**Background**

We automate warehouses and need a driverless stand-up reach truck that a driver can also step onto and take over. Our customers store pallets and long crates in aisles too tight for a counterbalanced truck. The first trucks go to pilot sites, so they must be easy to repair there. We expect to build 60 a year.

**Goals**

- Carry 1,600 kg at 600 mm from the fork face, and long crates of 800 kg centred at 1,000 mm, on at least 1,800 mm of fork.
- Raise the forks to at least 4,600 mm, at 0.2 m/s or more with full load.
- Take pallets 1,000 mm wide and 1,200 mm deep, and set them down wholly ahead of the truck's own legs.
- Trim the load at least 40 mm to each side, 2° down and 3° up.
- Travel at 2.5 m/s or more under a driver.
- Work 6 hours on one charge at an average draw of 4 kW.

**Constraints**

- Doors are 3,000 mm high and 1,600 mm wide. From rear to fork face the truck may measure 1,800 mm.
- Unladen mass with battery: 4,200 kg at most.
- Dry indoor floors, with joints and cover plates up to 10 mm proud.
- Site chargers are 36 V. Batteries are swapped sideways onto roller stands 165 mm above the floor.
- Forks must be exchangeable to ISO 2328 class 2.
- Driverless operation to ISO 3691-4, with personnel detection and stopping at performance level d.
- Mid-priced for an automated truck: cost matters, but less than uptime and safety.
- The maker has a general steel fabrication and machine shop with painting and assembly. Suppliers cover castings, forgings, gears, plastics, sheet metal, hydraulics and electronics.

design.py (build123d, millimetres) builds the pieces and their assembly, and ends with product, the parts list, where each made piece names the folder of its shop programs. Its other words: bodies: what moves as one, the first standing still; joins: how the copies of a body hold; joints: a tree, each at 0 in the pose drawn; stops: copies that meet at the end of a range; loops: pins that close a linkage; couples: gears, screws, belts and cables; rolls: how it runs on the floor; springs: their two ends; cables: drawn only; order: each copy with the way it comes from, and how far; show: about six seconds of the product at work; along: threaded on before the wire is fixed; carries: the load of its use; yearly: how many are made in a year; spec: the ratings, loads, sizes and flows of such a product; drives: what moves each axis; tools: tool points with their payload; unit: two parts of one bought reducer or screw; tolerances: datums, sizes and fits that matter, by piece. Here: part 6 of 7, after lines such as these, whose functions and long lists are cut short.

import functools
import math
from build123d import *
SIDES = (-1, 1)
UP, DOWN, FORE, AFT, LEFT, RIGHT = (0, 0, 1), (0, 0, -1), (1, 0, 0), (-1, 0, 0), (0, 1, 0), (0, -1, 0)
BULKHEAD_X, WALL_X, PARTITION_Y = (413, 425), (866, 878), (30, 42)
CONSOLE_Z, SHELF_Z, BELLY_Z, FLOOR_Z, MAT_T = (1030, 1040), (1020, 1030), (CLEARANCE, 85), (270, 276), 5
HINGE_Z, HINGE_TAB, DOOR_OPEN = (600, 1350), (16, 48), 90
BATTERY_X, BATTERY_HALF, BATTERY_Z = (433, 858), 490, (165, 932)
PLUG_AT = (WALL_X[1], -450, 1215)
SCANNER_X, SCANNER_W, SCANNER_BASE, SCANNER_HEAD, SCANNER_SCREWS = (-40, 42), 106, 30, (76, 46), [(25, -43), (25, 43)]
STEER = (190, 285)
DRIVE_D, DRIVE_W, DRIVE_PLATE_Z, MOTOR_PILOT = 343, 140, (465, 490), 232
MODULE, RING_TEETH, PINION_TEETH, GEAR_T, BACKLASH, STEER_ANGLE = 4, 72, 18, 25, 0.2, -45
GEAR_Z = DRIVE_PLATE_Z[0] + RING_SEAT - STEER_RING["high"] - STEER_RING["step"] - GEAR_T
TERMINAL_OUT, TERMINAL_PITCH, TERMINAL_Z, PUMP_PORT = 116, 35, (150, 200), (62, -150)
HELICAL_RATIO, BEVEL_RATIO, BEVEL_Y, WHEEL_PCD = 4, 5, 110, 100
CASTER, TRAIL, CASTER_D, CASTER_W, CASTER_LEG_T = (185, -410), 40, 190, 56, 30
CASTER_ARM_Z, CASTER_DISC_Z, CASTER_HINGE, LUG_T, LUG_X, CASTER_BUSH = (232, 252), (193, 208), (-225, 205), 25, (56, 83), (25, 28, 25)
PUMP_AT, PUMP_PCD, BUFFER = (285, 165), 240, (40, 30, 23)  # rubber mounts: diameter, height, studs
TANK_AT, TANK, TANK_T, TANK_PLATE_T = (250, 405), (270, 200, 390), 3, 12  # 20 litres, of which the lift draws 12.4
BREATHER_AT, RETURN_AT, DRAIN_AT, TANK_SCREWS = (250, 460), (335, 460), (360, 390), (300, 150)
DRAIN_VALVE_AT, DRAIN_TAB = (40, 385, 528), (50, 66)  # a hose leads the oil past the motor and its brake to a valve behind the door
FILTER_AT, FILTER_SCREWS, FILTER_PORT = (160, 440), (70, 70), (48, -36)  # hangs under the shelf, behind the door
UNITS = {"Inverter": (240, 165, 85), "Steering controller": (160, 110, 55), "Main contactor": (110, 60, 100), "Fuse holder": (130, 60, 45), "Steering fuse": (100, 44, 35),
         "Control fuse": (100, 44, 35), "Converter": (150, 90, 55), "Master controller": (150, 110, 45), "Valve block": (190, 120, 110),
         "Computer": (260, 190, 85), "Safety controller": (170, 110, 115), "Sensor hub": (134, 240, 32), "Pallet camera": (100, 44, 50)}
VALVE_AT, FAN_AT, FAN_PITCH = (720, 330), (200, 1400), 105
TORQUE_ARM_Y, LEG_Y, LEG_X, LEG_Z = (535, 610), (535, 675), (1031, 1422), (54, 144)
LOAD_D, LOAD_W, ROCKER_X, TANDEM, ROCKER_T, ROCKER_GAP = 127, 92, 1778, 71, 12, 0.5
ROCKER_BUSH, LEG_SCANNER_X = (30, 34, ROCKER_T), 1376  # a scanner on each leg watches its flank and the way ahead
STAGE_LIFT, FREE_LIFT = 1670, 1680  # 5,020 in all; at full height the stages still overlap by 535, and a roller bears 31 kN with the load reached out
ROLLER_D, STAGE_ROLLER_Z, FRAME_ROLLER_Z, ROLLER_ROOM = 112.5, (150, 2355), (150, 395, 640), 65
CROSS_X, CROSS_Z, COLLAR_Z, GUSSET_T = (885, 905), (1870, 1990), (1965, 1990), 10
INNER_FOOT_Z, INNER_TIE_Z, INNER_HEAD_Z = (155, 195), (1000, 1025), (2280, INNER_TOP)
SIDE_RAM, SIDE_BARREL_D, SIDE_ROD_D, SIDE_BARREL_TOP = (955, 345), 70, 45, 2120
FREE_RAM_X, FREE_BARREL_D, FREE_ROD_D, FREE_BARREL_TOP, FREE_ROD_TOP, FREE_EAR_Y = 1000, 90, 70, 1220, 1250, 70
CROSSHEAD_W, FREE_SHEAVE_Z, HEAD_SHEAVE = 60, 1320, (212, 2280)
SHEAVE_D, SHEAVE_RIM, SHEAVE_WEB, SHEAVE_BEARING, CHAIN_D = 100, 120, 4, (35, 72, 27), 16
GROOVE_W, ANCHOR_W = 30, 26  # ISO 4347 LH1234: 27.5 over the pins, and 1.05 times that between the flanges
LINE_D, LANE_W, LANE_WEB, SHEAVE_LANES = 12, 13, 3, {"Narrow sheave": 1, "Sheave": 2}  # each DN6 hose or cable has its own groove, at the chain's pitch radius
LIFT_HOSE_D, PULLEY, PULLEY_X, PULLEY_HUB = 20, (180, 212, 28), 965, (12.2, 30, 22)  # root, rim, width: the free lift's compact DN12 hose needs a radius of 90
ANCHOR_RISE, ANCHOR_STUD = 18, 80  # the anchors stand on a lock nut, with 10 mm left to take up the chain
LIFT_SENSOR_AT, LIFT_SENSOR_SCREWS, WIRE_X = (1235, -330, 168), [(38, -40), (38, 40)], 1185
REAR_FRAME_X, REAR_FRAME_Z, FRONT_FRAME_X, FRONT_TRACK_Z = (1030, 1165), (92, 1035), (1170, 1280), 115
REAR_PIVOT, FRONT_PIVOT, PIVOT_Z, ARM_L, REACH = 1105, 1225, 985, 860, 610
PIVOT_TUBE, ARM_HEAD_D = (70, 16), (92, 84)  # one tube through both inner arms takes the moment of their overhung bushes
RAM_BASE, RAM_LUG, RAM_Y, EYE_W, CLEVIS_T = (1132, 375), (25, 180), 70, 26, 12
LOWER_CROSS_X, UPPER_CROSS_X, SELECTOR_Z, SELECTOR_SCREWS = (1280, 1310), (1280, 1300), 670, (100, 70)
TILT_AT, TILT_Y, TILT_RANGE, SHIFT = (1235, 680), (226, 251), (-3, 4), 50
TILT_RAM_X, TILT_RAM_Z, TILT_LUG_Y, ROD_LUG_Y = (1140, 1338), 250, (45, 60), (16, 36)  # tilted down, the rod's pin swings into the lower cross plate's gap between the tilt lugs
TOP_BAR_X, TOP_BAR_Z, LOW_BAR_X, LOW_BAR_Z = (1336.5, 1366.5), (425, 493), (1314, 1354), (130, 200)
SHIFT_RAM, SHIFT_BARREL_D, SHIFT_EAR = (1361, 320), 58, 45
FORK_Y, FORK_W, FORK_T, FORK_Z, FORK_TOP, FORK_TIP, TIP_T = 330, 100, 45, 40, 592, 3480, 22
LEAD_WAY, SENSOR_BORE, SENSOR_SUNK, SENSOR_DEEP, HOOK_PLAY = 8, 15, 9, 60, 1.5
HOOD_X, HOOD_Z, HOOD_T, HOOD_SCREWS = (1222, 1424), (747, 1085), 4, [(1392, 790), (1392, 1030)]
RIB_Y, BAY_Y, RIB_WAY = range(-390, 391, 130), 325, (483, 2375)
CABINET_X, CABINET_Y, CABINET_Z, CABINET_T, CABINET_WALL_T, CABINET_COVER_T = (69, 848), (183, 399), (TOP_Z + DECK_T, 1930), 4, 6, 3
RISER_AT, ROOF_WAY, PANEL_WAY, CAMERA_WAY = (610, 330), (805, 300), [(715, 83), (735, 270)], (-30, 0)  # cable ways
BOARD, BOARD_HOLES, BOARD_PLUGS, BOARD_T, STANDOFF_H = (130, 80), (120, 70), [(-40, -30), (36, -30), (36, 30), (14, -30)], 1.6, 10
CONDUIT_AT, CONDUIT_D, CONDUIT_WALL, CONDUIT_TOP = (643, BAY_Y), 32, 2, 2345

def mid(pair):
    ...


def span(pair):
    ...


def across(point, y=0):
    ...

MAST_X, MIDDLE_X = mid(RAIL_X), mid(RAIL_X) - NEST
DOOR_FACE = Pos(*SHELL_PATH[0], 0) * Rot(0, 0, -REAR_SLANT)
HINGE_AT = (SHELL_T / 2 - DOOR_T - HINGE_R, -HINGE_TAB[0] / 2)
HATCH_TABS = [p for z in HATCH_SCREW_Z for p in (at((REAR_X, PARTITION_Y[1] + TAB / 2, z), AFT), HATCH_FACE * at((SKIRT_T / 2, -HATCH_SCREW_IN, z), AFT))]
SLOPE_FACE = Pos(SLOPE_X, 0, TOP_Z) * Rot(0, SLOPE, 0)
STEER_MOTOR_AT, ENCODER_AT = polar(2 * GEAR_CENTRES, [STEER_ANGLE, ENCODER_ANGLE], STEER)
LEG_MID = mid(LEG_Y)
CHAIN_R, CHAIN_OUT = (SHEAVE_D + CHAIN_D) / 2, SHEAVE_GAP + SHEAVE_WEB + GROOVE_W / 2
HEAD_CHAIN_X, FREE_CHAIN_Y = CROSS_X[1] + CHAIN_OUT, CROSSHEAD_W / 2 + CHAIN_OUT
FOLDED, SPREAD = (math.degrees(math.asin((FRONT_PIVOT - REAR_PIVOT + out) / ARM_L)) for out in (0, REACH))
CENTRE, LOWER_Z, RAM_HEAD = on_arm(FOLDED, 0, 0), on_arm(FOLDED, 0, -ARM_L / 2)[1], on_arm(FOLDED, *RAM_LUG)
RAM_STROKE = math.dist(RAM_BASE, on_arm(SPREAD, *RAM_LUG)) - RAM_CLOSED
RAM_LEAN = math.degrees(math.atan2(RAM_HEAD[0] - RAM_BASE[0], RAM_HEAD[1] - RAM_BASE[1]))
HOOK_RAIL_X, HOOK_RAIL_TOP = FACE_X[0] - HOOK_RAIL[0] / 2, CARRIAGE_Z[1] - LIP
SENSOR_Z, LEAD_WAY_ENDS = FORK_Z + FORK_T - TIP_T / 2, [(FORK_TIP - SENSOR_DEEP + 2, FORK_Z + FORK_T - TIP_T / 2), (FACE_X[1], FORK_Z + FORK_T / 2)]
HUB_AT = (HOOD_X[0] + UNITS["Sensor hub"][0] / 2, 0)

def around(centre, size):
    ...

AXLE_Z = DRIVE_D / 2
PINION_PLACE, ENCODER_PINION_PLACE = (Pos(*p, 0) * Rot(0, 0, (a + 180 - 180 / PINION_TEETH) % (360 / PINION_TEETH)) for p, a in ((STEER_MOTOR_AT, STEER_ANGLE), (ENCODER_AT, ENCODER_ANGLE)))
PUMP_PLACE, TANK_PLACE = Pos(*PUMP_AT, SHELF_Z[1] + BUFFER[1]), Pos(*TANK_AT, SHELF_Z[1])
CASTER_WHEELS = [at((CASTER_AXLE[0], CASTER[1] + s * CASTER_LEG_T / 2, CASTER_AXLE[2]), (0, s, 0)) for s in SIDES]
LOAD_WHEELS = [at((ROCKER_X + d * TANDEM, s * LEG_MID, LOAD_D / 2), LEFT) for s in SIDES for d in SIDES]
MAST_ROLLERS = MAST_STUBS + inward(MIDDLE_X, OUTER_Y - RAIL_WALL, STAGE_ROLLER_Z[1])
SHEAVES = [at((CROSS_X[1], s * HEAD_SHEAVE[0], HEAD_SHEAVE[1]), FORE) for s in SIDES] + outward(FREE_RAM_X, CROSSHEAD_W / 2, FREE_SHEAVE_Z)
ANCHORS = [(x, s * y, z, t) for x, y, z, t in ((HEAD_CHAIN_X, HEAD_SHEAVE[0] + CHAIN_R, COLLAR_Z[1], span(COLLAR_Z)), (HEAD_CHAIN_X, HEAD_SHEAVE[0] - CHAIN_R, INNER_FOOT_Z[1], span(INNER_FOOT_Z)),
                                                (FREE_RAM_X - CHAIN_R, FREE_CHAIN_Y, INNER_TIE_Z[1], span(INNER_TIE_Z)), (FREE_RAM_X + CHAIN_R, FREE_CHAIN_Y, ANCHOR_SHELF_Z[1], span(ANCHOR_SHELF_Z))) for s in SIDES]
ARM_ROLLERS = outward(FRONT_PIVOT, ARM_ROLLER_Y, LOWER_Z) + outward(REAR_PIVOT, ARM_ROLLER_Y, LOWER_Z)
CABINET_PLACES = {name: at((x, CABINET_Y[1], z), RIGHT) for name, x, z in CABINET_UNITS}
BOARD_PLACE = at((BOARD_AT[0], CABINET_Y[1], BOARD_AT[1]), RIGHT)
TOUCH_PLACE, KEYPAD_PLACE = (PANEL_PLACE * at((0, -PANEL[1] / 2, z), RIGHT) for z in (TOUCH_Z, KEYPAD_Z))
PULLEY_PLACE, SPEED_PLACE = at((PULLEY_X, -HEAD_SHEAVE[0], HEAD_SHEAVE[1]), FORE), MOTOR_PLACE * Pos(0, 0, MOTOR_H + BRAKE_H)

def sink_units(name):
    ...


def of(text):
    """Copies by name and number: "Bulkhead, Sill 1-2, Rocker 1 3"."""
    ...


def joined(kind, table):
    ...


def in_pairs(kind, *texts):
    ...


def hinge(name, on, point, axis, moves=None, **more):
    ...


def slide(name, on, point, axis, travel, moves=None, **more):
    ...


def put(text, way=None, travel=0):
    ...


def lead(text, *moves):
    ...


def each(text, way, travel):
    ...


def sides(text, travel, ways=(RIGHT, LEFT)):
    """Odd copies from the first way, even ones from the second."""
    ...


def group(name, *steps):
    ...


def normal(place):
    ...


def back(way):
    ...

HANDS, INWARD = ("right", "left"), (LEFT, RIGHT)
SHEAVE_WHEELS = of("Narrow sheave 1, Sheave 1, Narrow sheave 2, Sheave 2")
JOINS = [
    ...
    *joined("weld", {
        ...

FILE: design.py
        "Mast base": "Outer rail 1-2, Mast cheek 1-2", "Mast crossbar": "Mast collar 1-2", "Outer rail 1": "Mast cheek 1, Mast collar 1, Collar gusset 1, Guard bracket 1, Roller pad 1, Sensor shelf",
        "Outer rail 2": "Mast cheek 2, Mast collar 2, Collar gusset 2, Guard bracket 2, Roller pad 2",
        "Guard bracket 1": "Right lamp guard, Roller pad 1, Guard stop 1", "Guard bracket 2": "Left lamp guard, Roller pad 2, Guard stop 2",
        "Wheel box nose 1": "Wheel box side 1-2", "Wheel box nose 2": "Wheel box side 3-4", "Caster arm": "Caster arm lug 1-2", "Caster disc": "Caster leg",
        "Tank floor": "Tank wall 1-2", "Tank lid": "Tank wall 1-2", "Tank wall 1": "Tank wall 2",
        "Middle head": "Middle cap 1-2, Pulley stub, Sheave stub 1, Chain keeper 1-2", "Crosshead": "Sheave stub 2-3, Chain keeper 3-4",
        "Right middle rail": "Middle cap 1, Roller stub 1 3", "Left middle rail": "Middle cap 2, Roller stub 2 4",
        "Right inner rail": "Inner foot, Inner tie, Inner head, Roller stub 5", "Left inner rail": "Inner foot, Inner tie, Inner head, Roller stub 6",
        "Rear frame side 1": "Rear frame foot, Long track bar 1-2, Roller stub 7 9 11", "Rear frame side 2": "Rear frame foot, Long track bar 3-4, Roller stub 8 10 12",
        "Rear frame web": "Rear frame foot, Anchor shelf, Clevis lug 1-4",
        "Inner arm 1": "Arm tube 1-2, Pivot tube, Centre stub 1, Inner arm stub 1, Ram stub 1", "Inner arm 2": "Arm tube 1-2, Pivot tube, Centre stub 2, Inner arm stub 2, Ram stub 2",
        "Outer arm 1": "Outer arm boss 1, Outer arm stub 1", "Outer arm 2": "Outer arm boss 2, Outer arm stub 2",
        "Front frame side 1": "Lower cross plate, Upper cross plate, Track bar 1-2", "Front frame side 2": "Lower cross plate, Upper cross plate, Track bar 3-4", "Lower cross plate": "Tilt lug 1-2",
        "Tilt top bar": "Tilt frame side 1-2, Rod lug 1-2", "Tilt low bar": "Tilt frame side 1-2, Rod lug 1-2, Low bar stiffener",
        "Hook rail": "Upper fork bar, End bar 1-2", "Back bar": "Lower fork bar, End bar 1-2", "Upper fork bar": "End bar 1-2",
        "Backrest rail 1": "Right backrest side, Left backrest side, Backrest bar 1-6", "Backrest rail 2": "Right backrest side, Left backrest side, Backrest bar 1-6",
        "Guard bow": "Right guard arm, Left guard arm, Roof plate, Rear roof bar", "Roof plate": "Guard post, Camera cheek 1-2, Lamp hanger", "Guard post": "Post foot",
        "Rear roof bar": "Roof rib 1-7, Roof plate, Guard post, Lamp hanger",
        "Roof bar": "Right guard arm, Left guard arm, Roof rib 1-7", "Roof shelf 1": "Roof rib 1-2", "Roof shelf 2": "Roof rib 6-7", "Lidar pedestal": "Roof rib 1-2",
        "Sensor hood": "Hub weld nut 1-4",
        "Cabinet hood": "Cabinet floor, Cabinet wall, Conduit, Cover tab 7-10, Panel weld nut 1-2", "Cabinet floor": "Cabinet wall, Cabinet valance",
        "Panel shell": "Panel side, Panel back, Panel top", "Panel back": "Panel side, Panel top"}),
    *in_pairs("weld", "Cross tube 1-2", "Mast cheek 1-2", "Cross tube 1-2", "Torque arm 1-2", "Torque arm 1-2", "Leg bar 1-2", "Rocker stub 1-4", "Wheel box side 1-4", "Retainer 1-2", "Retainer tongue 1-2",
              "Collar gusset 1-2", "Mast collar 1-2", "Door hinge pin 1-2", "Hinge tab 1-2"),
    *in_pairs("press", "Sheave bearing outer ring 1 3 2 4", "Narrow sheave 1-2, Sheave 1-2", "Pivot bush 1-4", "Pivot tube 1 1, Outer arm boss 1-2", "Centre bush 1-2", "Outer arm 1-2",
              "Tilt bush 1-2", "Tilt frame side 1-2", "Rocker bush 1-4", "Rocker 1-4", "Caster bush 1-2", "Caster arm lug 1-2", "Conduit bush", "Conduit"),
    *joined("press", {"Traction motor rotor": "Gear unit input pinion, Brake disc"}),
    *in_pairs("snap", "Sheave circlip 1-4, Ram circlip 1-2", "Pulley stub, Sheave stub 1-3, Ram stub 1-2", "Arm roller circlip 1-4", "Inner arm stub 1-2, Outer arm stub 1-2",
              "Pinion circlip", "Steering motor output", "Sheave bore circlip 1 3 2 4", "Narrow sheave 1-2, Sheave 1-2"),
    *([clip, pin, "snap"] for clips, pins in (("Clevis circlip 1-8, Caster circlip 1-2, Load axle circlip 1-8", "Clevis pin 1-4, Caster axle, Load axle 1-4"),
                                               ("Pivot circlip 1-4, Tilt circlip 1-4, Tilt ram circlip 1-4", "Pivot shaft 1-2, Tilt pin 1-2, Tilt ram pin, Tilt rod pin"))
      for clip, pin in zip(of(clips), (p for p in of(pins) for _ in SIDES))),
    *in_pairs("rests", "Retainer 1-2", "Sill 1-2"),
    *joined("rests", {"Battery tray": "Battery roller 1-4"}),
    *joined("glue", {"Floor mat": "Floor plate", "Back pad": "Right shell"}),
]

RAM_WAY = (math.sin(math.radians(RAM_LEAN)), 0, math.cos(math.radians(RAM_LEAN)))
TILT_STROKE = (-23, 30)
JOINTS = [
    hinge("steering", "chassis", (*STEER, GEAR_Z + GEAR_T), UP, "drive unit", range=[-90, 90]),
    hinge("traction", "drive unit", (*STEER, AXLE_Z), LEFT, "drive wheel"),
    hinge("bevel shaft", "drive unit", (STEER[0], STEER[1] + BEVEL_Y, 300), UP),
    hinge("traction rotor", "drive unit", (*STEER, GEAR_Z), UP),
    hinge("steering pinion", "chassis", (*STEER_MOTOR_AT, DRIVE_PLATE_Z[1]), UP),
    hinge("encoder pinion", "chassis", (*ENCODER_AT, DRIVE_PLATE_Z[0]), UP),
    hinge("caster arm", "chassis", (CASTER[0], *CASTER_HINGE), AFT, range=[0, 3]),
    hinge("caster swivel", "caster arm", (*CASTER, CASTER_DISC_Z[1]), UP),
    *(hinge(f"caster wheel {k}", "caster swivel", p.position, LEFT) for k, p in enumerate(CASTER_WHEELS, 1)),
    *(hinge(f"{hand} rocker", "chassis", (ROCKER_X, s * LEG_MID, LOAD_D / 2), LEFT, range=[-4, 4], holds_by="load") for hand, s in zip(HANDS, SIDES)),
    *(hinge(f"load wheel {k + 1}", f"{HANDS[k // 2]} rocker", p.position, LEFT) for k, p in enumerate(LOAD_WHEELS)),
    slide("mast lift", "chassis", (MAST_X, 0, STAGE_ROLLER_Z[0]), UP, (0, STAGE_LIFT), "middle stage"),
    slide("inner stage", "middle stage", (MAST_X, 0, STAGE_ROLLER_Z[0]), UP, (0, STAGE_LIFT)),
    slide("free lift", "inner stage", (MAST_X, 0, FRAME_ROLLER_Z[0]), UP, (0, FREE_LIFT), "rear frame"),
    slide("free ram", "inner stage", (FREE_RAM_X, 0, FREE_BARREL_TOP), UP, (0, FREE_LIFT / 2)),
    *(hinge(f"sheave {k}", "middle stage" if k < 3 else "free ram", p.position, normal(p)) for k, p in enumerate(SHEAVES, 1)),
    hinge("hose pulley", "middle stage", PULLEY_PLACE.position, FORE),
    *(hinge(f"mast roller {k}", "middle stage" if k < 5 else "inner stage" if k < 7 else "rear frame" if k < 13 else "chassis", p.position, LEFT) for k, p in enumerate(MAST_ROLLERS, 1)),
    hinge("reach", "rear frame", (REAR_PIVOT, 0, PIVOT_Z), RIGHT, "inner arms", range=[0, round(SPREAD - FOLDED, 2)]),
    hinge("outer arms", "inner arms", across(CENTRE), LEFT),
    hinge("front frame", "outer arms", (FRONT_PIVOT, 0, PIVOT_Z), RIGHT),
    *(hinge(f"arm roller {k}", "inner arms" if k < 3 else "outer arms", p.position, LEFT) for k, p in enumerate(ARM_ROLLERS, 1)),
    *(hinge(f"{hand} reach barrel", "rear frame", across(RAM_BASE, s * RAM_Y), LEFT) for hand, s in zip(HANDS, SIDES)),
    *(slide(f"{hand} reach rod", f"{hand} reach barrel", across(RAM_BASE, s * RAM_Y), RAM_WAY, (0, round(RAM_STROKE, 2))) for hand, s in zip(HANDS, SIDES)),
    hinge("tilt", "front frame", across(TILT_AT), RIGHT, "tilt frame", range=list(TILT_RANGE), after={"free lift": 300}),
    hinge("tilt barrel", "front frame", (TILT_RAM_X[0], 0, TILT_RAM_Z), LEFT),
    slide("tilt rod", "tilt barrel", (TILT_RAM_X[0], 0, TILT_RAM_Z), FORE, TILT_STROKE),
    slide("sideshift", "tilt frame", (mid(TOP_BAR_X), 0, TOP_BAR_Z[1]), LEFT, (-SHIFT, SHIFT), "fork carriage"),
]

ORDER = [
    # Chassis, outer mast and legs are welded and painted
    put("Bulkhead"), put("Partition", AFT, 100), put("Belly plate", RIGHT, 350), put("Caster post 1-2, Spring post, Belly rib", UP, 100), put("Drive plate, Pump shelf", LEFT, 500), put("Ledge 2", RIGHT, 100),
    put("Bay floor, Console floor, Sill keeper 1-2, Battery guide 1-2", FORE, 100), put("Front wall", FORE, 100), put("Battery guide 3-4", AFT, 50), put("Skirt", AFT, 520),
    *sides("Sill 1-2", 50), put("Ledge 1", LEFT, 60),
    put("Right shell", RIGHT, 150), put("Left shell", LEFT, 150), put("Cover tab 1-3", LEFT, 50), put("Cover tab 4-6", RIGHT, 50), put("Seat gusset", UP, 200), put("Post seat, Drain tab", UP, 50),
    put("Cover tab 11 13", LEFT, 30), put("Cover tab 12 14", back(normal(HATCH_TABS[1])), 30), put("Hinge tab 1-2", normal(HATCH_TABS[1]), 30), put("Door hinge pin 1-2", normal(HATCH_TABS[1]), 30),
    put("Mast base", FORE, 100), put("Outer rail 1-2", UP, 100), *sides("Mast cheek 1-2", 150), *sides("Mast collar 1-2", 200), put("Mast crossbar", AFT, 50), *sides("Guard bracket 1-2", 50),
    put("Roller pad 1-2", UP, 150), *sides("Collar gusset 1-2, Guard stop 1-2", 50),
    put("Right lamp guard", RIGHT, 50), put("Left lamp guard", LEFT, 50), put("Sensor shelf", FORE, 50), *sides("Cross tube 1-2", 150), *sides("Torque arm 1-2", 50), put("Leg bar 1-2", FORE, 300),
    put("Bulkhead edging, Front wall edging 1-2", FORE, 25), put("Partition grommet", LEFT, 25), put("Drive plate grommet", UP, 35),
    # Load wheels
    *(group(f"rocker {k}", put(f"Rocker {k}"), put(f"Rocker bush {k}", LEFT, 20)) for k in range(1, 5)),
    *(group(f"{hand} wheel box", put(f"Wheel box side {a}"), put(f"Wheel box nose {k}", LEFT, 30), put(f"Wheel box side {b}", LEFT, 30), *sides(f"Rocker stub {a}-{b}", 30),
            put(f"Load wheel {a}-{b}, Load wheel bearing {a}-{b}", UP, 150), put(f"@rocker {a}", RIGHT, 30), put(f"@rocker {b}", LEFT, 30), put(f"Load axle {a}-{b}", LEFT, 190), *sides(f"Load axle circlip {2 * a - 1}-{2 * b}", 15),
            *sides(f"Axle set screw {2 * a - 1}-{2 * b}", 30, (AFT, FORE)))
      for hand, k, a, b in zip(HANDS, (1, 2), (1, 3), (2, 4))),
    put("@right wheel box", FORE, 220), put("@left wheel box", FORE, 220), *sides("Wheel box bolt 1-8", 75),
    # Caster
    group("caster arm", put("Caster arm"), put("Caster arm lug 1-2", DOWN, 30), *sides("Caster bush 1-2", 35, (AFT, FORE))),
    group("caster", put("Caster disc"), put("Caster leg", DOWN, 30), put("Caster bearing outer ring, Caster bearing inner ring", UP, 30), put("Caster disc screw 1-6", UP, 40),
          put("@caster arm", UP, 80), put("Caster ring screw 1-6", DOWN, 40), put("Caster wheel 1-2, Caster wheel bearing 1-2", DOWN, 150), put("Caster axle", LEFT, 170), *sides("Caster circlip 1-2", 15)),
    put("Caster spring", UP, 200), lead("@caster", (0, 0, 300), (0, 25, 0), (0, 0, 1250)), *sides("Clevis pin 1-2", 65, (AFT, FORE)), *sides("Clevis circlip 1-4", 12, (AFT, FORE)),
    put("Large washer 5", UP, 30), put("Spring bolt", UP, 120),
    # Drive unit
    put("Steering bearing outer ring, Steering bearing inner ring", DOWN, 420), put("Steering ring screw 1-8", DOWN, 60),
    group("steering motor", put("Steering motor, Steering motor output"), put("Pinion key", tuple(Plane(PINION_PLACE).x_dir), 20)),
    lead("@steering motor", (0, 0, 100), (-480, 0, 0)), lead("Steering motor screw 1-3", (0, 0, 340), (-480, 0, 0)), put("Pinion", DOWN, 60), put("Pinion circlip", DOWN, 15),
    put("Steering encoder, Steering encoder pinion", DOWN, 500), put("Encoder screw 1-2", DOWN, 80),
    group("gear unit", put("Gear unit case, Gear unit input pinion, Gear unit bevel shaft, Gear unit output"), put("Drive wheel", RIGHT, 140), put("Wheel screw 1-5", RIGHT, 110), put("Ring gear", UP, 60)),
    put("@gear unit", DOWN, 420), lead("Gear unit screw 1-8", (0, 0, 120), (-60, 0, 0), (0, -30, 0), (-350, 0, 0)),
    group("traction motor", put("Traction motor stator, Traction motor end shield, Traction motor rotor"), put("Brake magnet, Brake disc", UP, 50), put("Brake screw 1-3", UP, 90),
          put("Safety encoder, Safety encoder hub", UP, 70), put("Safety encoder screw 1-2", UP, 50)),
    lead("@traction motor", (0, 0, 100), (-90, 0, 0), (0, -70, 0), (-350, 0, 0)), lead("Motor screw 1-4", (0, 0, 420), (0, -60, 0), (-450, 0, 0)),
    # Tank, pump and power stage
    group("tank", put("Tank floor"), *each("Tank wall 1-2", UP, 400), put("Tank lid", UP, 30), put("Tank stud, Return check valve, Drain stud", DOWN, 30), put("Breather", UP, 280)),
    put("Drain valve", AFT, 160), lead("Panel nut 6", (26, 0, 0), (0, 0, 60), (0, -20, 0), (-200, 0, 0)),
    lead("@tank", (0, 0, 45), (0, -120, 0), (0, 0, 500)), lead("Tank screw 1-2", (0, 0, 40), (0, -120, 0), (0, 0, 500)), put("Tank screw 3-4", UP, 30), lead("Return filter", (0, 0, -12), (-50, 0, 0), (-40, -110, 0), (-300, 0, 0)),
    lead("Filter screw 1-2", (0, 0, -25), (-60, 0, 0), (0, -130, 0), (-300, 0, 0)), lead("Filter screw 3-4", (0, 0, -220), (-130, 0, 0), (0, -130, 0), (-300, 0, 0)),
    put("Pump mount 1-4", UP, 40), put("Pump mount nut 1-4", DOWN, 30), put("Pump motor, Pump motor end shield, Gear pump", UP, 650), put("Pump nut 1-4", UP, 50),
    group("power stage", put("Heat sink plate"), put("Inverter 1-2, Steering controller, Main contactor 1-2, Fuse holder, Steering fuse, Control fuse, Converter, Master controller", UP, 120), put("Console unit screw 1-40", UP, 30)),
    lead("@power stage", (0, 30, 0), (0, 0, 520)), lead("Heat sink screw 1-4", (0, 0, 140), (0, 40, 0), (0, 0, 400)), put("Valve block", UP, 500), put("Console unit screw 41-44", UP, 30),
    put("Fan", FORE, 60), put("Fan screw 1-4", FORE, 60), put("Battery connector", FORE, 80), put("Connector screw 1-2", FORE, 30),
    lead("Battery roller 1-4", (0, 0, 80), (0, -920, 0)), lead("Battery roller screw 1-2", (-35, 0, 0), (0, 0, 1450)), lead("Battery roller screw 3-4", (-27, 0, 0), (0, 0, -120)),
    lead("Battery roller screw 5-8", (60, 0, 0), (0, 0, 1300)),

    # Operator's floor
    put("Safety scanner 1", AFT, 120), put("Safety scanner 2-3", UP, 50), put("Scanner screw 1-6", UP, 40),
    {**put("Floor plate", UP, 1300), "turn": {"at": (0, PARTITION_Y[0] - 1.5, FLOOR_Z[1]), "axis": AFT, "angle": 30}}, put("Floor screw 1-4", UP, 30), put("Presence pedal", UP, 50), put("Pedal screw 1-2", UP, 30),
    put("Floor mat", UP, 500), put("Back pad", LEFT, 60),
    # Mast stages
    put("Lift cylinder barrel 1-2, Lift cylinder rod 1-2", UP, 2350), put("Ram foot bolt 1-2", DOWN, 55), put("Anchor lock nut 1-2", UP, 20), put("Chain anchor 1-2", UP, 90), put("Anchor nut 1-2", DOWN, 45),
    group("inner stage", put("Right inner rail"), put("Inner foot, Inner tie, Inner head", AFT, 100), put("Left inner rail", LEFT, 100), *sides("Roller stub 5-6", 50), *sides("Roller shim 5-6", 35),
          *sides("Mast roller 5-6, Mast roller inner ring 5-6", 45), put("Anchor lock nut 3-6", UP, 20), put("Chain anchor 3-6", UP, 90), put("Anchor nut 3-6", DOWN, 45),
          put("Free ram shim", UP, 20), lead("Free lift cylinder barrel, Free lift cylinder rod", (0, 0, 910), (-200, 0, 0)), put("Free ram screw 1-2", UP, 50)),
    *(group(f"sheave {k}", {"put": [SHEAVE_WHEELS[k - 1]]}, put(f"Sheave bearing inner ring {k}, Sheave bearing outer ring {k}", back(normal(p)), 45), put(f"Sheave bore circlip {k}", back(normal(p)), 15)) for k, p in enumerate(SHEAVES, 1)),
    group("stages", put("Middle head"), put("Middle cap 1-2", UP, 30), put("Right middle rail, Left middle rail", FORE, 30), put("Pulley stub, Sheave stub 1, Chain keeper 1-2", FORE, 30),
          *sides("Roller stub 1-2", 50), *sides("Roller stub 3-4", 50, INWARD), put("@sheave 1", FORE, 85), put("@sheave 2", FORE, 85), put("Sheave circlip 1-2", FORE, 55),
          put("Hose pulley, Hose pulley hub", LEFT, 180), put("Pulley screw", FORE, 50),
          *(step for k, ways in (("1-2", (RIGHT, LEFT)), ("3-4", INWARD)) for what, travel in ((f"Roller shim {k}", 35), (f"Mast roller {k}, Mast roller inner ring {k}", 45))
            for step in sides(what, travel, ways)),
          put("@inner stage", DOWN, 2350), put("Middle foot", DOWN, 100), put("Middle foot screw 1-4", AFT, 45)),
    put("@stages", UP, 2400), put("Ram head bolt 1-2", UP, 60), put("Mast roller 13-14, Mast roller inner ring 13-14", UP, 140),
    *(group(f"head pin {k}", put(f"Head roller pin {k}"), put(f"Roller shim {k + 12}", way, 35)) for k, way in enumerate(INWARD, 1)),
    *(lead(f"@head pin {k}", (0, s * 67, 0), (0, 0, 130)) for k, s in enumerate(SIDES, 1)), put("Head pin screw 1-2", UP, 50),
    # Pantograph, tilt frame and fork carriage
    *(group(f"{hand} outer arm", put(f"Outer arm {k}"), put(f"Outer arm boss {k}, Outer arm stub {k}, Centre bush {k}", way, 40), put(f"Pivot bush {k + 2}", way, 40),
            put(f"Arm roller {k + 2}, Arm roller inner ring {k + 2}", way, 40), put(f"Arm roller circlip {k + 2}", way, 15),
            put(f"Plug shim {k + 2}", way, 15), put(f"Wear plug {k + 2}", way, 15)) for hand, k, way in zip(HANDS, (1, 2), (RIGHT, LEFT))),
    group("scissor", put("Inner arm 1"), put("Arm tube 1-2, Pivot tube", LEFT, 100), put("Inner arm 2", LEFT, 100), *sides("Ram stub 1-2", 30, INWARD), *sides("Centre stub 1-2, Inner arm stub 1-2", 30),
          *sides("Pivot bush 1-2", 55), *sides("Arm roller 1-2, Arm roller inner ring 1-2", 40), *sides("Arm roller circlip 1-2", 15), *sides("Plug shim 1-2", 15), *sides("Wear plug 1-2", 15),
          *(lead(f"Reach cylinder barrel {k}, Reach cylinder rod {k}", (0, -s * 34, 0), (-200, 0, 0)) for k, s in enumerate(SIDES, 1)), *sides("Ram circlip 1-2", 15, INWARD),
          put("@right outer arm", RIGHT, 80), put("Arm tie", FORE, 100), put("@left outer arm", LEFT, 80), *sides("Arm tie screw 1-4", 55), *sides("Centre cap 1-2", 30), *sides("Centre cap screw 1-6", 30)),
    group("front frame", put("Lower cross plate"), put("Tilt lug 1-2", AFT, 30), put("Front frame side 1-2", AFT, 130), put("Upper cross plate", FORE, 30), *each("Track bar 1-2", LEFT, 30), *each("Track bar 3-4", RIGHT, 30),
          put("Selector valve", AFT, 130), put("Selector screw 1-4", FORE, 45), put("Tilt cylinder barrel, Tilt cylinder rod", DOWN, 170), put("Tilt ram pin", LEFT, 130), *sides("Tilt ram circlip 1-2", 15)),
    group("tilt frame", put("Tilt low bar"), put("Rod lug 1-2", UP, 30), put("Low bar stiffener", AFT, 30), *sides("Tilt frame side 1-2", 85), put("Tilt top bar", UP, 50), *sides("Tilt bush 1-2", 35), put("Saddle pad 1-2", UP, 50),
          put("Thrust pad 1-2", FORE, 30), put("Pad screw 1-8", FORE, 25), put("Grease nipple 1-2", AFT, 15), put("Sideshift cylinder barrel, Sideshift cylinder rod", LEFT, 190), put("Shift ram screw 1-2", LEFT, 45)),
    group("fork carriage", put("Hook rail"), put("End bar 1-2", DOWN, 30), put("Upper fork bar", FORE, 30), put("Back bar", DOWN, 30), put("Lower fork bar", FORE, 30),
          put("Pallet camera", UP, 40), put("Pallet camera screw 1-4, Grease nipple 3-4", UP, 30), put("Shift collar 1", RIGHT, 25)),
    *(group(f"{hand} fork", put(f"Fork {k}"), put(f"Fork tip sensor {k}", FORE, 65)) for k, hand in enumerate(HANDS, 1)),
    group("backrest", put("Backrest rail 1"), put("Backrest bar 1-6", UP, 30), put("Backrest rail 2", UP, 30), put("Right backrest side", RIGHT, 30), put("Left backrest side", LEFT, 30)),
    group("hood", put("Sensor hood"), put("Hub weld nut 1-4", DOWN, 15), put("Sensor hub", UP, 30), put("Hub screw 1-4", UP, 30)),
    group("reach", put("Rear frame foot"), put("Rear frame side 1-2, Rear frame web", UP, 30), put("Anchor shelf", AFT, 30), put("Clevis lug 1-4", FORE, 30), *each("Long track bar 1-4", UP, 950),
          *sides("Roller stub 7-12", 30), *sides("Roller shim 7-12", 35), *sides("Mast roller 7-12, Mast roller inner ring 7-12", 45), put("Anchor lock nut 7-8", UP, 20), put("Chain anchor 7-8", UP, 90), put("Anchor nut 7-8", DOWN, 45),
          put("@scissor", UP, 1000), put("Pivot shim 1-2", UP, 80), put("Pivot shaft 1", LEFT, 480), *sides("Pivot circlip 1-2", 15), *(lead(f"Clevis pin {k}", (0, -s * 60, 0), (0, 0, -100), (250, 0, 0)) for k, s in zip((3, 4), SIDES)), *sides("Clevis circlip 5-8", 7),
          lead("@front frame", (0, 0, 55), (250, 0, 0)), put("Pivot shim 3-4", UP, 80), put("Pivot shaft 2", LEFT, 480), *sides("Pivot circlip 3-4", 15), put("@tilt frame", FORE, 200), *sides("Tilt pin 1-2", 70), *sides("Tilt circlip 1-4", 12),
          put("Set screw 1-4", UP, 40), put("Set screw 5-6", FORE, 60),
          put("Tilt rod pin", LEFT, 85), *sides("Tilt ram circlip 3-4", 15), lead("@fork carriage", (0, 0, 36), (120, 0, 0)), put("Keeper", DOWN, 30), put("Keeper screw 1-4", DOWN, 40),
          put("@right fork", RIGHT, 180), put("@left fork", LEFT, 180), put("Fork latch 1-2, Fork latch pin 1-2", UP, 90), put("@backrest", UP, 500), *sides("Backrest screw 1-4", 45),
          put("Shift collar 2", LEFT, 35), put("Shift rod screw", LEFT, 80),
          put("Rear frame top", UP, 50), put("Rear top screw 1-4", UP, 45), put("Wire clip", DOWN, 20), lead("@hood", (0, 0, 60), (-220, 0, 0)), *sides("Hood screw 1-4", 25)),
    put("Lift sensor", UP, 30), put("Lift sensor screw 1-2", UP, 25), put("@reach", UP, 2450), *sides("Carriage stop 1-2", 50, INWARD), *sides("Carriage stop screw 1-4", 45, INWARD),
    group("crosshead", put("Crosshead"), put("Sheave stub 2, Chain keeper 3", RIGHT, 30), put("Sheave stub 3, Chain keeper 4", LEFT, 30), put("@sheave 3", RIGHT, 85), put("@sheave 4", LEFT, 85), *sides("Sheave circlip 3-4", 55)),
    lead("@crosshead", (0, 0, 300), (600, 0, 0)), put("Set screw 7", FORE, 30),
    *sides("Work lamp 1-2", 95), *sides("Work lamp screw 1-4", 70),
    # Covers, cabinet, touch panel and guard
    put("Wheel cover", AFT, 100), put("Wheel cover screw 1 3", AFT, 25), put("Wheel cover screw 2 4", normal(HATCH_TABS[1]), 25),
    group("door", put("Door"), put("Door hinge socket 1-2", normal(HATCH_TABS[1]), 30)), put("Door hinge ring 1-2", UP, 45),
    {**lead("@door", (0, 0, 40), Vector(normal(HATCH_TABS[1])) * 100), "turn": {"at": tuple((DOOR_FACE * Pos(*HINGE_AT, 0)).position), "axis": DOWN, "angle": DOOR_OPEN}}, put("Door screw 1-2", AFT, 20),
    group("deck", put("Deck"), put("Deck grommet", normal(SLOPE_FACE), 15), put("Tiller", UP, 40), put("Emergency stop button body, Emergency stop button head", UP, 60),
          put("Key switch head, Key switch lock, Mode switch head, Mode switch lock", UP, 25), put("Panel nut 1-2 4-5", DOWN, 50), put("Key switch contacts, Mode switch contacts", DOWN, 15)),
    group("console cover", put("Console cover"), put("Control handle", normal(SLOPE_FACE), 40), put("Panel nut 3", back(normal(SLOPE_FACE)), 30)),
    put("@deck", UP, 200), put("Deck screw 1 4 5", UP, 25), put("Deck screw 2-3", normal(SLOPE_FACE), 25), put("@console cover", UP, 200),
    *(put(f"Cover {what} {k}", way, 30) for what in ("washer", "screw") for k, way in (("1 4 5", UP), ("2-3", normal(SLOPE_FACE)))),
    group("cabinet", put("Cabinet hood"), put("Cabinet floor", DOWN, 30), put("Cabinet wall", LEFT, 30), put("Cabinet valance", DOWN, 30), put("Conduit", UP, 30), put("Cover tab 7-10", RIGHT, 30),
          put("Panel weld nut 1-2", DOWN, 15), put("Conduit bush, Loom grommet, Cabinet grommet, Riser grommet", UP, 15), put("Computer, Safety controller, Standoff 1-4", RIGHT, 240),
          put("Cabinet unit screw 1-8", RIGHT, 25), put("Interface board", RIGHT, 220), put("Board screw 1-4", RIGHT, 15)),
    put("@cabinet", UP, 150), put("Cabinet screw 1-4", UP, 25),
    group("panel", put("Panel shell"), put("Panel side", DOWN, 300), put("Panel back", DOWN, 300), put("Panel top", UP, 30), put("Panel grommet, Antenna", UP, 15),
          put("Touch screen bezel, Touch screen glass", normal(TOUCH_PLACE), 30),
          put("Keypad box, Keypad button 1-2, Keypad emergency stop button", normal(TOUCH_PLACE), 30), put("Touch screen screw 1-4, Keypad screw 1-4", normal(TOUCH_PLACE), 45)),
    put("@panel", UP, 320), put("Panel screw 1-2", UP, 25),
    put("Mast screen", UP, 1000), *(put(f"Screen {what} {k}", way, 25) for what in ("washer", "screw") for k, way in (("1-2", FORE), ("3-4", AFT))),
    group("guard", put("Guard bow"), put("Roof plate", UP, 30), put("Rear roof bar", UP, 100), put("Right guard arm, Left guard arm", FORE, 30), put("Roof rib 1-7", UP, 150), put("Roof bar", UP, 150), put("Roof shelf 1-2", UP, 100),
          put("Lidar pedestal, Camera cheek 1-2", UP, 30), put("Guard post, Lamp hanger", DOWN, 100), put("Post foot", DOWN, 30), put("Lidar body, Lidar head", UP, 30), put("Lidar screw 1-4", DOWN, 25),
          put("Vision sensor", UP, 100), *sides("Roof unit screw 1-4", 25), put("Spot lamp, Sounder", RIGHT, 50), put("Roof unit screw 5-8", LEFT, 25), put("Radio", DOWN, 50),
          put("Roof unit screw 9-10", UP, 25), put("Signal tower, Roof grommet", UP, 100), put("Tower lock nut", DOWN, 20), put("Rib grommet 1-3", LEFT, 20), put("Bar grommet 1-2", FORE, 20)),
    put("@guard", UP, 950), *sides("Guard bolt 1-4", 40), put("Post screw 1-2", UP, 45), put("Screen washer 5-6", AFT, 25), put("Screen screw 5-6", AFT, 25),
    # The cabinet is wired, then shut
    put("Cabinet cover", AFT, 800), put("Cabinet cover screw 1-2", RIGHT, 20), lead("Cabinet cover screw 3-4", (0, -15, 0), (40, 0, 0), (0, -700, 0)),
    # Battery
    put("Battery tray, Battery cells", RIGHT, 1100),
    *(group(f"{hand} retainer", put(f"Retainer {k}"), put(f"Retainer tongue {k}", back(way), 30), put(f"Large washer {k} {k + 2}", way, 30), put(f"Battery stop bolt {k} {k + 2}", way, 50)) for hand, k, way in zip(HANDS, (1, 2), (RIGHT, LEFT))),
    *(lead(f"@{hand} retainer", (0, 0, 80), (0, s * 100, 0)) for hand, s in zip(HANDS, SIDES)),
]


def cable(d, *way, finish="black rubber"):
    """A cable or hose along corners (x, y, z[, radius]); a body's name stands before the corners that it carries."""
    body, corners = "chassis", []
    for item in way:
        if isinstance(item, str):
            body = item
        else:
            corners.append((body, Vector(*tuple(item)[:3]), (*item, 3.3 * d)[3]))
    ways = [(b[1] - a[1]).normalized() for a, b in zip(corners, corners[1:])]
    through = [(corners[0][0], corners[0][1], ways[0])]
    for (body, corner, radius), before, after in zip(corners[1:], ways, ways[1:]):
        reach = radius * math.tan(math.radians(before.get_angle(after)) / 2)
        for point, heading in ((corner - before * reach, before), (corner + after * reach, after)):
            if (point - through[-1][1]).length > d / 2:
                through.append((body, point, heading))
    through = through[:-1] if (corners[-1][1] - through[-1][1]).length < d / 2 else through
    return {"d": d, "finish": finish, "through": [[body, [round(c, 2) for c in p], [round(c, 4) for c in w]] for body, p, w in (*through, (*corners[-1][:2], ways[-1]))]}


def terminal(name, post=None, posts=1, copy=0):
    """A power post of a unit on the heat sink, or its socket."""
    length, width, high = UNITS[name]
    spot = (0, 12 - width / 2) if post is None else ((post - (posts - 1) / 2) * (length - 40) / posts, width / 5)
    return tuple((sink_units(name)[copy] * Pos(*spot, high)).position)


def over(point, z):
    return (*point[:2], z)


def drop(point, z):
    return over(point, z), point


def arch(d, a, b, z, **more):
    return cable(d, a, over(a, z), *drop(b, z), **more)


def plug(name, along=0):
    """The last two corners of a cable into the socket of a unit in the cabinet."""
    return [tuple((CABINET_PLACES[name] * Pos(along, 12 - UNITS[name][1] / 2, UNITS[name][2] + out)).position) for out in (50, 0)]


def board_plug(k):
    return [tuple((BOARD_PLACE * Pos(*BOARD_PLUGS[k], STANDOFF_H + BOARD_T + out)).position) for out in (60, 10)]


def over_head(s, x, r=CHAIN_R):
    return "middle stage", *((x, s * (HEAD_SHEAVE[0] + k * r), HEAD_SHEAVE[1] + r, r) for k in (1, -1))


def over_crosshead(y):
    return "free ram", *((FREE_RAM_X + k * CHAIN_R, y, FREE_SHEAVE_Z + CHAIN_R, CHAIN_R) for k in SIDES)


def up_the_mast(s, lane, z):
    """From the front wall's window over a head sheave, and on down the inner stage."""
    x, y = HEAD_CHAIN_X + LANES[lane], s * (HEAD_SHEAVE[0] + CHAIN_R)
    return (x, y, z), (x, y, CROSS_Z[0]), *over_head(s, x), "inner stage"


def to_the_carriage(s, lane, down, up):
    """Over a crosshead sheave, down the rear frame, along the scissor's arms and into the selector valve."""
    y, top, wrap = s * (FREE_CHAIN_Y + LANES[lane]), PIVOT_Z + 43, (PIVOT_TUBE[0] + LINE_D) / 2 + 1
    return ((HEAD_CHAIN_X + LANES[lane], s * (HEAD_SHEAVE[0] - CHAIN_R), 300, 36), (FREE_RAM_X - CHAIN_R, y, 300, 36), (FREE_RAM_X - CHAIN_R, y, INNER_TIE_Z[1]), *over_crosshead(y),
            "rear frame", (FREE_RAM_X + CHAIN_R, y, 430, 37), (1098, down, 430, 37), (1060, down, PIVOT_Z + wrap, wrap), "inner arms", (1139, down, PIVOT_Z + wrap, wrap), (1188, down, 815), (1127, down, 680), (1127, down, 521, 38),
            "outer arms", (1203, up, 521, 38), (1187, up, top, 37), "front frame", (1264, up, top, 37), (1264, up, SELECTOR_TOP))


def under_the_centre(s, r):
    """From a reach cylinder to the outer arms, in a loop under the scissor's centre that slackens as the arms spread."""
    return "inner arms", (CENTRE[0] - r, s * REACH_LOOP_Y[0], CENTRE[1] - r, r), "outer arms", (CENTRE[0] + r, s * REACH_LOOP_Y[1], CENTRE[1] - r, r)


def to_the_hub(start, lane):
    """From the front frame, in a slack loop beside the hub's feed, to the sensor hub."""
    y = 150 + 9 * lane
    return (*start, 800), (1305, y, 800), "fork carriage", (1305, y, 960), (1305, 60, 960 + 12 * lane), *drop((HUB_AT[0] - 8 * lane + 12, 18, HUB_Z), 960 + 12 * lane)


def to_the_shift_ram(y):
    """On the tilt frame, steeply down between the top bar and the lower cross plate to the sideshift cylinder."""
    return (1304, y, 470), *drop((SHIFT_RAM[0], y, SHIFT_RAM[1] + SHIFT_BARREL_D / 2), 371)


def along_the_leg(s):
    """From a leg's scanner over the torque arm and up the mast's cheek into the console."""
    y, z = s * (LEG_MID + SCANNER_SCREWS[0][0] - SCANNER_X[1]), LEG_Z[1] + 20
    return ((LEG_SCANNER_X, y, z), (LEG_SCANNER_X, s * 555, z), (1325, s * 555, z), (1030, s * 555, 268), (990, s * 555, 272), (960, s * 415, 272), (900, s * 415, 272),
            (900, s * 415, 1090), (900, s * 352, 1090), (850, s * 352, 1090), (850, s * 352, 1320))


def into_the_bay(y, z):
    """Through the bulkhead's window and down the slot behind the pump shelf."""
    return (BULKHEAD_X[1] + 60, y, 1150), (SLOT_X, y, 1150), (SLOT_X, y, z)


def to_the_master(y):
    """From the top of the motor bay through the bulkhead's window."""
    return (SLOT_X, y, 1420), (SLOT_X, y, 1185), (600, y, 1185), *drop(MASTER, 1185)


def up_the_riser(dx, dy, z):
    x, y = RISER_AT[0] + dx, RISER_AT[1] + dy
    return (x, y, z), (x, y, 1570)


def to_the_safety(dx, dy, z, along):
    return *up_the_riser(dx, dy, z), (570 + dx, 234, 1660 + dy), *plug("Safety controller", along)


def out_of_the_bay(y, z):
    return *into_the_bay(y, z)[::-1], (560, y, 1230)


def off_the_deck(point, depth, y):
    """From a switch under the deck through the bulkhead's window."""
    return (*point, CABINET_Z[0] - depth), (*point, 1420), (SLOT_X, y, 1420), (SLOT_X, y, 1185), (590, y, 1185)


def from_the_lift_sensor(d):
    x, y, z = LIFT_SENSOR_AT
    return (x, y - 48, z + 54 + d), (x, -405, z + 54 + d), (1100, -405, 275 + d), (890 + d, -405, 275 + d), (890 + d, -405, 1130 + d), (890 + d, -340, 1130 + d), (845, -340, 1130 + d)


def down_the_conduit(dx, dy, z):
    x, y = CONDUIT_AT[0] + dx, CONDUIT_AT[1] + dy
    return (x, y, RIB_WAY[1] + 10), (x, y, z)


MAIN_D, SLOT_X, SELECTOR_TOP, CHAIN, RED = 19, BULKHEAD_X[0] - 12, SELECTOR_Z + 48, "blackened steel", "#8a1c16 rubber"
LANES = [(GROOVE_W - LANE_W) / 2 + k * (LANE_WEB + LANE_W) for k in (1, 2)]
HOSE_X, HOSE_R = PULLEY_X + 1 + PULLEY[2] / 2, (PULLEY[0] + LIFT_HOSE_D) / 2
PUMP_POSTS, DRIVE_POSTS = ([terminal("Inverter", k, 5, copy) for k in range(5)] for copy in (0, 1))
STEER_POSTS, FUSES = [terminal("Steering controller", k, 5) for k in range(5)], [terminal("Fuse holder", k, 3) for k in range(3)]
STEERING_FUSE, CONTROL_FUSE = ([terminal(name, k, 2) for k in range(2)] for name in ("Steering fuse", "Control fuse"))
CONTACTS, CONVERTER, MASTER = [terminal("Main contactor", k, 2, copy) for copy in (0, 1) for k in range(2)], [terminal("Converter", k, 4) for k in range(4)], terminal("Master controller")
INVERTERS = terminal("Inverter"), terminal("Inverter", copy=1), terminal("Steering controller")
POLES = [(mid(BATTERY_X) + s * (span(BATTERY_X) - 17) / 3, s * 2.8 * (2 * BATTERY_HALF - 17) / 6, BATTERY_Z[1] - 21) for s in SIDES]
VALVE_X, PORT_Z, HUB_Z = around(VALVE_AT[0], UNITS["Valve block"][0] - 32), PUMP_PLACE.position.Z + PUMP_PORT[1], HOOD_Z[1]
FILTER_Z = SHELF_Z[0] + FILTER_PORT[1]
ANCHOR_TOPS = [(x, y, z + ANCHOR_RISE + 48) for x, y, z, _ in ANCHORS]
PLUG_X, PLUG_Y, PLUG_Z = (PLUG_AT[0] - 45, PLUG_AT[0] + 66), PLUG_AT[1], around(PLUG_AT[2], 34)
RAM_EYES = [(RAM_HEAD[0], s * RAM_Y, RAM_HEAD[1] + 25) for s in SIDES]
REACH_LOOP_Y, REACH_HOSE_R, REACH_LEAD_R = (38, 40), 38, 29
FROM_THE_BELLY = [(330, -20, 190), (330, 60, 190), (40, 60, 190), (40, 100, 300), (40, 100, 1420)]

# 36 V rail: battery, 875 Ah, through the 450 A plug (107 mm2) and two 600 A main contactors in series to three fuses: 355 A for the pump inverter (11 kW, 400 A peak, 70 mm2),
#   250 A for the traction inverter (5.6 kW, 350 A peak, 70 mm2) and 50 A for the steering inverter (0.7 kW, 50 A peak). The master controller holds the sum to 450 A:
#   steering comes first, and travel is slowed while the pump lifts. Each inverter has its motor's three phases and its encoder; the steering inverter also reads
#   the absolute encoder on the ring gear.
# 24 V rail: converter, 20 A, behind its own 30 A fuse ahead of the contactors; the key switch on its remote input turns it, and so the whole truck, on and off.
#   It feeds the master controller (tiller, handle, pedal, lift sensor, fan, CAN to the inverters), the computer (lidar, vision sensor, radio, service antenna, touch screen),
#   the safety controller and the interface board (work lamps, spot lamp, sounder, tower). The carriage cable brings 24 V and CAN to the selector valve and the sensor hub
#   (the reach, tilt and sideshift cylinders' stroke sensors, pallet camera, fork tip sensors).
# The safety controller (ISO 3691-4, PL d) reads both stop buttons, three scanners and the mode switch, whose key locks automatic travel out. Speed and direction from the
#   safety encoder, the steering angle and the lift height come on leads of their own; by them it picks the scanners' fields and limits the speed.
# A stop button, a scanner or too high a speed opens its four relay outputs, each of two contacts in series:
#   1. the torque-off inputs of the three inverters, so that the contactors break no current;
#   2. the coils of the two contactors, one on each channel; their mirror contacts are read back, and a welded one bars the next start;
#   3. the brake's supply, which comes from the traction inverter's 24 V output in the torque-off cable and leaves on the brake's own lead: the springs close it;
#   4. the interface board's J5, the only supply of the valve block's coils: its spools centre and its check valves hold lift, reach, tilt and sideshift.
# The 36 V rail is isolated from the frame. Each thin cable holds all the cores of its unit, supply and return among them, and its clips are left out
CABLES = [
    *(cable(CHAIN_D, ANCHOR_TOPS[k], *over_head(s, HEAD_CHAIN_X), "inner stage", ANCHOR_TOPS[k + 2], finish=CHAIN) for k, s in enumerate(SIDES)),
    *(cable(CHAIN_D, "inner stage", ANCHOR_TOPS[k + 4], *over_crosshead(s * FREE_CHAIN_Y), "rear frame", ANCHOR_TOPS[k + 6], finish=CHAIN) for k, s in enumerate(SIDES)),
    # Suction, pressure, return, drain and lift hoses
    cable(30, (*TANK_AT, SHELF_Z[1] - 36), (*TANK_AT, PORT_Z), (PUMP_AT[0], PUMP_AT[1] + PUMP_PORT[0] + 20, PORT_Z), (PUMP_AT[0], PUMP_AT[1] + PUMP_PORT[0], PORT_Z)),
    cable(20, (PUMP_AT[0] - PUMP_PORT[0], PUMP_AT[1], PORT_Z), (140, PUMP_AT[1], PORT_Z), (140, 75, 770), (SLOT_X, 75, 770), (SLOT_X, 75, 1145), (565, 75, 1145), (565, 300, 1090), (VALVE_X[0], 300, 1090)),
    cable(20, (VALVE_X[0], 365, 1090), (535, 365, 1090), (535, 112, 1095), (470, 112, 1135), (SLOT_X, 112, 1135, 40), (SLOT_X, 112, 1000, 60), (362, 112, 900, 60), (362, 300, 965), (FILTER_AT[0], 300, FILTER_Z),
          (FILTER_AT[0], FILTER_AT[1] - FILTER_PORT[0], FILTER_Z)),
    cable(20, (FILTER_AT[0] + FILTER_PORT[0], FILTER_AT[1], FILTER_Z), (250, 445, FILTER_Z, 40), (232, 470, 860, 46), (*RETURN_AT, 860, 46), (*RETURN_AT, SHELF_Z[1] - 36)),
    cable(18, (*DRAIN_AT, SHELF_Z[1] - 36), (*DRAIN_AT, 760), (360, 490, 640), (320, 490, DRAIN_VALVE_AT[2]), (170, 490, DRAIN_VALVE_AT[2]), (135, *DRAIN_VALVE_AT[1:], 55), (DRAIN_VALVE_AT[0] + 32, *DRAIN_VALVE_AT[1:])),
    cable(14, (VALVE_X[1], 300, 1080), (830, 300, 1080), (897, 250, 1080), (897, 250, 125), (SIDE_RAM[0] - 18.3, SIDE_RAM[1] - 29.9, 125)),
    cable(14, (SIDE_RAM[0], SIDE_RAM[1] - SIDE_BARREL_D / 2, 105), (SIDE_RAM[0], SIDE_BARREL_D / 2 - SIDE_RAM[1], 105)),
    # The free lift's hose, DN12, loses 2 bar at 36 l/min, well inside the 15 bar by which the free lift leads the mast
    # It lies still up to the collar, with swept elbows at its tight corners, and moves only over its own pulley
    cable(LIFT_HOSE_D, (VALVE_AT[0] + 60, VALVE_AT[1] - 59, 1110), (780, 200, 1110), (835, 110, 1125), (835, -290, 1125, 60), (955, -290, 1125, 60), (955, -290, 1700, 300), (HOSE_X, -285, 2010, 200),
          "middle stage", (HOSE_X, -HEAD_SHEAVE[0] - HOSE_R, 2220, 200), *over_head(-1, HOSE_X, HOSE_R),
          "inner stage", (HOSE_X, HOSE_R - HEAD_SHEAVE[0], 480, 200), (HOSE_X, -140, 370, 200), (HOSE_X, -140, 230, HOSE_R), (HOSE_X, -40, 230)),
    # Hose pair and cable to the carriage, and the selector valve's hoses to the reach, tilt and sideshift cylinders
    *(cable(LINE_D, (VALVE_X[1], HEAD_SHEAVE[0] + CHAIN_R, z), *up_the_mast(1, lane, z), *to_the_carriage(1, lane, down, up)) for lane, z, down, up in ((0, 1125, 12, -9), (1, 1105, 24, 4))),
    cable(LINE_D, MASTER, over(MASTER, 1178), (845, -70, 1178), (845, -HEAD_SHEAVE[0] - CHAIN_R, 1178), *up_the_mast(-1, 0, 1178), *to_the_carriage(-1, 0, -17, -30)),
    *(cable(8, f"{hand} reach rod", eye, over(eye, 806), (1125, s * 38, 806), *under_the_centre(s, REACH_HOSE_R), (1190, s * 50, PIVOT_Z + 36),
            "front frame", (1264, s * 50, PIVOT_Z + 36), (1264, s * 50, SELECTOR_TOP)) for hand, s, eye in zip(HANDS, SIDES, RAM_EYES)),
    *(cable(8, "right reach rod", (RAM_HEAD[0] + u, EYE_W / 2 - RAM_Y, RAM_HEAD[1] - 20), "left reach rod", (RAM_HEAD[0] + u, RAM_Y - EYE_W / 2, RAM_HEAD[1] - 20)) for u in (-19, 16)),
    *(cable(8, "front frame", (1262, s * 62, 690), (1262, s * 92, 690), (1262, s * 92, 335), "tilt barrel", *drop((x, 0, TILT_RAM_Z + 38), 335)) for s, x in zip(SIDES, (1180, 1255))),
    *(cable(8, "front frame", (x, 62, 640), (x, 92, 640), (x, 92, 560), "tilt frame", *to_the_shift_ram(y)) for x, y in ((1240, 92), (1275, 165))),
    # Sensors on the carriage
    cable(8, "front frame", (1264, 30, SELECTOR_TOP), (1264, 30, 790), (1305, 150, 790), "fork carriage", (1305, 150, 960), *drop((HUB_AT[0] + 12, 18, HUB_Z), 960)),
    *(cable(5, f"{hand} reach rod", (eye[0], eye[1] + s * 8, eye[2]), (eye[0], eye[1] + s * 8, 797), (1134, s * 38, 797), *under_the_centre(s, REACH_LEAD_R),
            (1181, s * 60, PIVOT_Z + 36), "front frame", (1264, s * 60, PIVOT_Z + 36), *to_the_hub((1264, s * 60), lane)) for hand, s, eye, lane in zip(HANDS, SIDES, RAM_EYES, (1, 2))),
    cable(5, "tilt barrel", (1215, 0, TILT_RAM_Z + 38), (1215, 0, 322), "front frame", (1250, 80, 322), (1250, 80, 700), *to_the_hub((1262, 80), 3)),
    cable(5, "tilt frame", *to_the_shift_ram(130)[::-1], "front frame", (1308, 130, 560), *to_the_hub((1308, 130), 4)),
    cable(6, "fork carriage", (HOOK_RAIL_X + 10, 0, HOOK_RAIL_TOP + 50), (HOOK_RAIL_X + 10, 0, 620), (1335, 0, 700), (1335, 0, 1000), *drop((HUB_AT[0] + 22, 0, HUB_Z), 1040)),
    *(cable(3.5, "fork carriage", (FORK_TIP - SENSOR_SUNK - 45, y, SENSOR_Z), *(across(p, y) for p in LEAD_WAY_ENDS), (1380, y, LEAD_WAY_ENDS[1][1]), (1335, math.copysign(395, y), SENSOR_Z),
            (1311, math.copysign(395, y), 440), (1311, math.copysign(395, y), 1050), *drop((HUB_AT[0], math.copysign(24, y), HUB_Z), 1050)) for y in (-FORK_Y, FORK_Y)),
    # The lift sensor's wire and its two leads
    cable(1, (WIRE_X, LIFT_SENSOR_AT[1], LIFT_SENSOR_AT[2] + 114), "rear frame", (WIRE_X, LIFT_SENSOR_AT[1], REAR_FRAME_Z[1] - 24), finish="steel"),
    cable(6, *from_the_lift_sensor(0), (845, -340, 1200), *drop(MASTER, 1200)), cable(6, *from_the_lift_sensor(-7), (822, -340, 1160), (822, -340, 1300), *to_the_safety(9, 8, 1300, -19)),
    # 36 V
    cable(MAIN_D, POLES[0], over(POLES[0], 990), (1007, PLUG_Y, 990), (1007, PLUG_Y, PLUG_Z[0]), (PLUG_X[1], PLUG_Y, PLUG_Z[0])),
    cable(MAIN_D, POLES[1], over(POLES[1], 975), (POLES[1][0], -428, 975), (1028, -428, 968), (1028, PLUG_Y, PLUG_Z[1]), (PLUG_X[1], PLUG_Y, PLUG_Z[1])),
    cable(MAIN_D, (PLUG_X[0], PLUG_Y, PLUG_Z[1]), (CONTACTS[0][0], PLUG_Y, PLUG_Z[1]), *drop(CONTACTS[0], PLUG_Z[1]), finish=RED),
    cable(MAIN_D, (PLUG_X[0], PLUG_Y, PLUG_Z[0]), (680, PLUG_Y, PLUG_Z[0]), *drop(PUMP_POSTS[3], PLUG_Z[0] + 4)),
    arch(6, CONTACTS[1], CONTACTS[2], 1175, finish=RED),  # an insulated copper braid, 120 mm2
    arch(MAIN_D, CONTACTS[3], FUSES[1], 1220, finish=RED), arch(14, FUSES[2], PUMP_POSTS[4], 1265, finish=RED), arch(14, FUSES[0], DRIVE_POSTS[4], 1190, finish=RED), arch(14, PUMP_POSTS[3], DRIVE_POSTS[3], 1190),
    arch(7, CONTACTS[3], STEERING_FUSE[1], 1180, finish=RED), arch(7, STEERING_FUSE[0], STEER_POSTS[4], 1150, finish=RED), arch(7, DRIVE_POSTS[3], STEER_POSTS[3], 1170),
    arch(6, CONTACTS[0], CONTROL_FUSE[0], 1175, finish=RED), arch(6, CONTROL_FUSE[1], CONVERTER[3], 1285, finish=RED), arch(6, DRIVE_POSTS[3], CONVERTER[0], 1165),
    *(cable(14, PUMP_POSTS[k], over(PUMP_POSTS[k], 1270), (470 + 20 * k, 120, 1270), (470 + 20 * k, PUMP_AT[1] + TERMINAL_OUT, 1100 + 18 * k),
            *drop((PUMP_AT[0] + (k - 1) * TERMINAL_PITCH, PUMP_AT[1] + TERMINAL_OUT, PUMP_PLACE.position.Z + TERMINAL_Z[0]), 1100 + 18 * k)) for k in range(3)),
    *(cable(14, DRIVE_POSTS[k], over(DRIVE_POSTS[k], 1225), (540 + 18 * k, 200 + 20 * k, 1225), *into_the_bay(200 + 20 * k, 830),
            *drop((STEER[0] + TERMINAL_OUT, STEER[1] + (k - 1) * TERMINAL_PITCH, DRIVE_PLATE_Z[1] + TERMINAL_Z[1]), 780)) for k in range(3)),
    cable(10, STEER_POSTS[1], over(STEER_POSTS[1], 1185), (540, 150, 1185), *into_the_bay(150, 838), *drop((*STEER_MOTOR_AT, DRIVE_PLATE_Z[1] + 310), 838)),
    # Encoders, CAN and controls
    cable(6, INVERTERS[1], over(INVERTERS[1], 1245), (530, 170, 1245), *into_the_bay(170, 810), (380, 250, 715), (STEER[0] + 95, STEER[1], 715)),
    cable(6, terminal("Inverter"), over(terminal("Inverter"), 1290), (500, 130, 1290), (500, 130, 1180), (PUMP_AT[0] + 88, 130, 1180)),
    cable(6, terminal("Steering controller"), over(terminal("Steering controller"), 1255), (520, 136, 1255), *into_the_bay(136, 788), (STEER_MOTOR_AT[0] + 33, STEER_MOTOR_AT[1] - 11, 788)),
